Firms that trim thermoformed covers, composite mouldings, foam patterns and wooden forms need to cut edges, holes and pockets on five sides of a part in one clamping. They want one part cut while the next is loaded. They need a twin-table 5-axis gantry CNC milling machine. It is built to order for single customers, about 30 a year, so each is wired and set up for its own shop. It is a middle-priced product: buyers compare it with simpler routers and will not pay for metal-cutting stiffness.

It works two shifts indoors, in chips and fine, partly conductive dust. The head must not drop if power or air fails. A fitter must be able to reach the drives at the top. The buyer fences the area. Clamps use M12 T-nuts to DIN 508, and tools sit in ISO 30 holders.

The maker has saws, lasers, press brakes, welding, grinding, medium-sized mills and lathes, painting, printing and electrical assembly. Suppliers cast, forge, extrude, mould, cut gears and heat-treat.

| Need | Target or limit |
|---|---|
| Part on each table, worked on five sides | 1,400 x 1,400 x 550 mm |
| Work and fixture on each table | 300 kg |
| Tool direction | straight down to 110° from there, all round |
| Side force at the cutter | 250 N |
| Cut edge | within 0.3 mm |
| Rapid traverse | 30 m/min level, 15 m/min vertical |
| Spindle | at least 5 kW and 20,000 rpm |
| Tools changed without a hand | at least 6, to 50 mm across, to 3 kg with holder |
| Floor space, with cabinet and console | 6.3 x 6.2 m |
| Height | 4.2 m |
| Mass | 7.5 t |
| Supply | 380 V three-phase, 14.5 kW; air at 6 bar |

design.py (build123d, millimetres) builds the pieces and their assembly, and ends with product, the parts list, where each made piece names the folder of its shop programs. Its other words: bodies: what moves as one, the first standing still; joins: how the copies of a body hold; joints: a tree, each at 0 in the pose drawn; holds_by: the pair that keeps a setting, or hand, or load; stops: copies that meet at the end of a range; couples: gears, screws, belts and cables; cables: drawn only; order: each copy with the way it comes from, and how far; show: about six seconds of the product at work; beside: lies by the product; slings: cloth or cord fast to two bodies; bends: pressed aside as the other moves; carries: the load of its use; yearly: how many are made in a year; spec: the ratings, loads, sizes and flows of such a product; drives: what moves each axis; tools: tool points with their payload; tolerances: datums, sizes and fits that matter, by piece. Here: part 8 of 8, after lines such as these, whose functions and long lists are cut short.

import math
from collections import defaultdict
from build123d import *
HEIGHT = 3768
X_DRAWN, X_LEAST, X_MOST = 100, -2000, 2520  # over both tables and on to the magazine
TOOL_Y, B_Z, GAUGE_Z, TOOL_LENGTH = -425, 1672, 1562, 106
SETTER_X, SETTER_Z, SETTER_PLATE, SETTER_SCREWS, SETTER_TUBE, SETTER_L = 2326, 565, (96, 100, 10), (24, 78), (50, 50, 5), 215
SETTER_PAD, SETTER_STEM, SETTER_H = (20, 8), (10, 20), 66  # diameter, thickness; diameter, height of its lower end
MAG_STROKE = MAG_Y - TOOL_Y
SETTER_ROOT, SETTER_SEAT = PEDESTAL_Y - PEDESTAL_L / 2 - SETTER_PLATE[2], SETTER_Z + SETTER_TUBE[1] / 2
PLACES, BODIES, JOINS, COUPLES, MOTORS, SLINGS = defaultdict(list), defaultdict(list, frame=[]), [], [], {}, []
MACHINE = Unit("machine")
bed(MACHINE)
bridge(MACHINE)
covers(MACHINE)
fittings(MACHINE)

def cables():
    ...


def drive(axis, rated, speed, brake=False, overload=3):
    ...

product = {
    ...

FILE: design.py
    "tolerances": {"together": [["Column foot", "Pedestal top"], ["Column cap", "Beam end pad"], ["Ram foot", "C plate"], ["Head plate", "Head arm"],
                                *[[housing, seat] for housing in ("Z housing", "Z tail housing") for seat in ("Z housing pad", "Ram tube")], ["Z housing pad", "Ram tube"]]},
    "couples": COUPLES,
    "slings": SLINGS,
    # 9.55 N m give 2700 N through 2:1 and lead 40, 2800 N through 10:1 and a pinion of 60, and 5000 N through lead 10, losses counted;
    # 2.4 and 1.3 N m give 200 and 115 N m through 40:24 and 69:1
    "drives": [drive("Y1", 2700, 583), drive("Y2", 2700, 583), drive("X", 2800, 583), drive("Z", 5000, 333, True), drive("C", 200, 156, overload=2), drive("B", 115, 156, True),
               drive("spindle", 2.2, 144000, overload=1.2), drive("carriage", 240, 300, overload=1), drive("disc", 43, 180)],
    "tools": [{"on": "Spindle shaft-1", "at": [X_DRAWN, TOOL_Y, GAUGE_Z - TOOL_LENGTH], "payload_kg": 3}],  # tool and holder
    "carries": [{"on": [f"Plank-{k}" for k in range(first + 2, first + 7)], "newtons": 3000} for first in (1, 10)],  # work and fixture on each table
    "beside": ["Console base-1", "Cabinet floor-1", "Chiller-1"],  # these stand on the floor, joined to the machine by cables and hoses only
    # Rails: 380 V, three phases and neutral, 40 A from the mains through the lockable main switch, breaker, filter and two contactors to the drive breakers,
    # and from the breaker, ahead of the three-wire filter, to the branch breakers, all in single cores of 10 mm2. Drive breakers: 25 A and 4 x 4 mm2 to the inverter (17 A); 10 A and 4 x 1.5 mm2
    # to the servo drives (20 A peak each), in the groups Y1 and disc, Y2 and B, X and C, and Z. The drives share one DC link with a braking resistor; the inverter has its own.
    # Branch breakers: 6 A to the power supply, 10 A to the chiller and 16 A to the two outlets (230 V).
    # 24 V, 10 A from the power supply to controller, console, safety relay, relay board, fan, brakes and valves.
    # Earth runs from the earth block to a stud on the frame and on each door, and in each motor's cable to its case.
    # Drives 1 to 7 feed the B, C, Z, X, Y1, Y2 and disc motors, each by one hybrid cable with power, encoder and, on B and Z, the brake's pair.
    # The inverter feeds the spindle by the orange cable, 4 x 2.5 mm2, the plug in the arm and four high-flex cores of 2.5 mm2; its thermistor and clamp switches reach the controller by a grey one.
    # The relay board switches the two brakes (24 V, 0.9 and 0.3 A), the tool release and the magazine's advance; the controller, the blow-off and the magazine's return.
    # The magazine's valve has a coil for each way and no spring, so that a stop or a power cut leaves the carriage where it is.
    # The six overtravel switches and the emergency stops on console and post lie in the two channels of the safety relay. Its instant contact has the drives
    # and the inverter brake (stop category 1); its delayed ones then take off their torque by the yellow cable, and drop the brakes' supply and both contactors.
    # The console's left black button bridges the overtravel switches while it is held, so that an axis can be jogged back.
    # The post's black buttons start the tables, by way of the relay's terminals and the controller.
    # The magazine's two reed switches and its pocket sensor reach the controller by one grey cable; X enters the magazine only once the front switch has answered.
    # The tool setter's contact reaches the controller's probe input by a grey cable; the head meets it, and the magazine, with C at 180.
    # One needle valve on the arm meters the blow-off, whose nozzle tilts with the spindle; the other meters the spindle's sealing air.
    # The shop's air enters by the service unit on the cabinet's rear wall, whose pressure switch has the controller halt the program under 5 bar.
    # Air at 6 bar goes from the valve island to the magazine's cylinder, the tool release, the two needle valves and the receiver; the balance cylinder
    # breathes 2.3 l into its 20 l through 4 m of 12 x 9 hose, so that its force stays within 8 % of the mean.
    # The chiller has its own pump and fan; two hoses join it to the spindle.
    # The cables are tied to the cabinet's rail and to the chains' end brackets; ties and hose fittings are left out
    "cables": cables(),
    "order": MACHINE.steps,
    "show": [{"move": {"Y1": -715, "Y2": 715, "X": -900, "Z": -450, "B": 40}, "seconds": 1},
             {"move": {"C": 180, "Z": -600, "spindle": 1800, "Y1": -950}, "seconds": 0.9},
             {"move": {"X": 900, "Z": -350, "B": -90, "C": 90, "Y1": 0, "spindle": 3600, "disc": 90}, "seconds": 1.1},
             {"move": {"Z": -780, "B": 15, "C": -90, "Y2": 1100, "spindle": 5400, "carriage": -MAG_STROKE}, "seconds": 1},
             {"move": {"X": SETTER_X - X_DRAWN, "Z": -700, "B": 0, "C": -180, "spindle": 7200, "carriage": 0}, "seconds": 0.9},
             {"move": {"Z": SETTER_SEAT + SETTER_H + TOOL_LENGTH - GAUGE_Z}, "seconds": 0.4},
             {"move": {"X": 0, "Z": 0, "C": 0, "Y2": 0, "disc": 0}, "seconds": 1.2}],
    "spec": {"grams": 6500000, "size": [None, None, HEIGHT], "volts": 380, "watts": 14500},
}
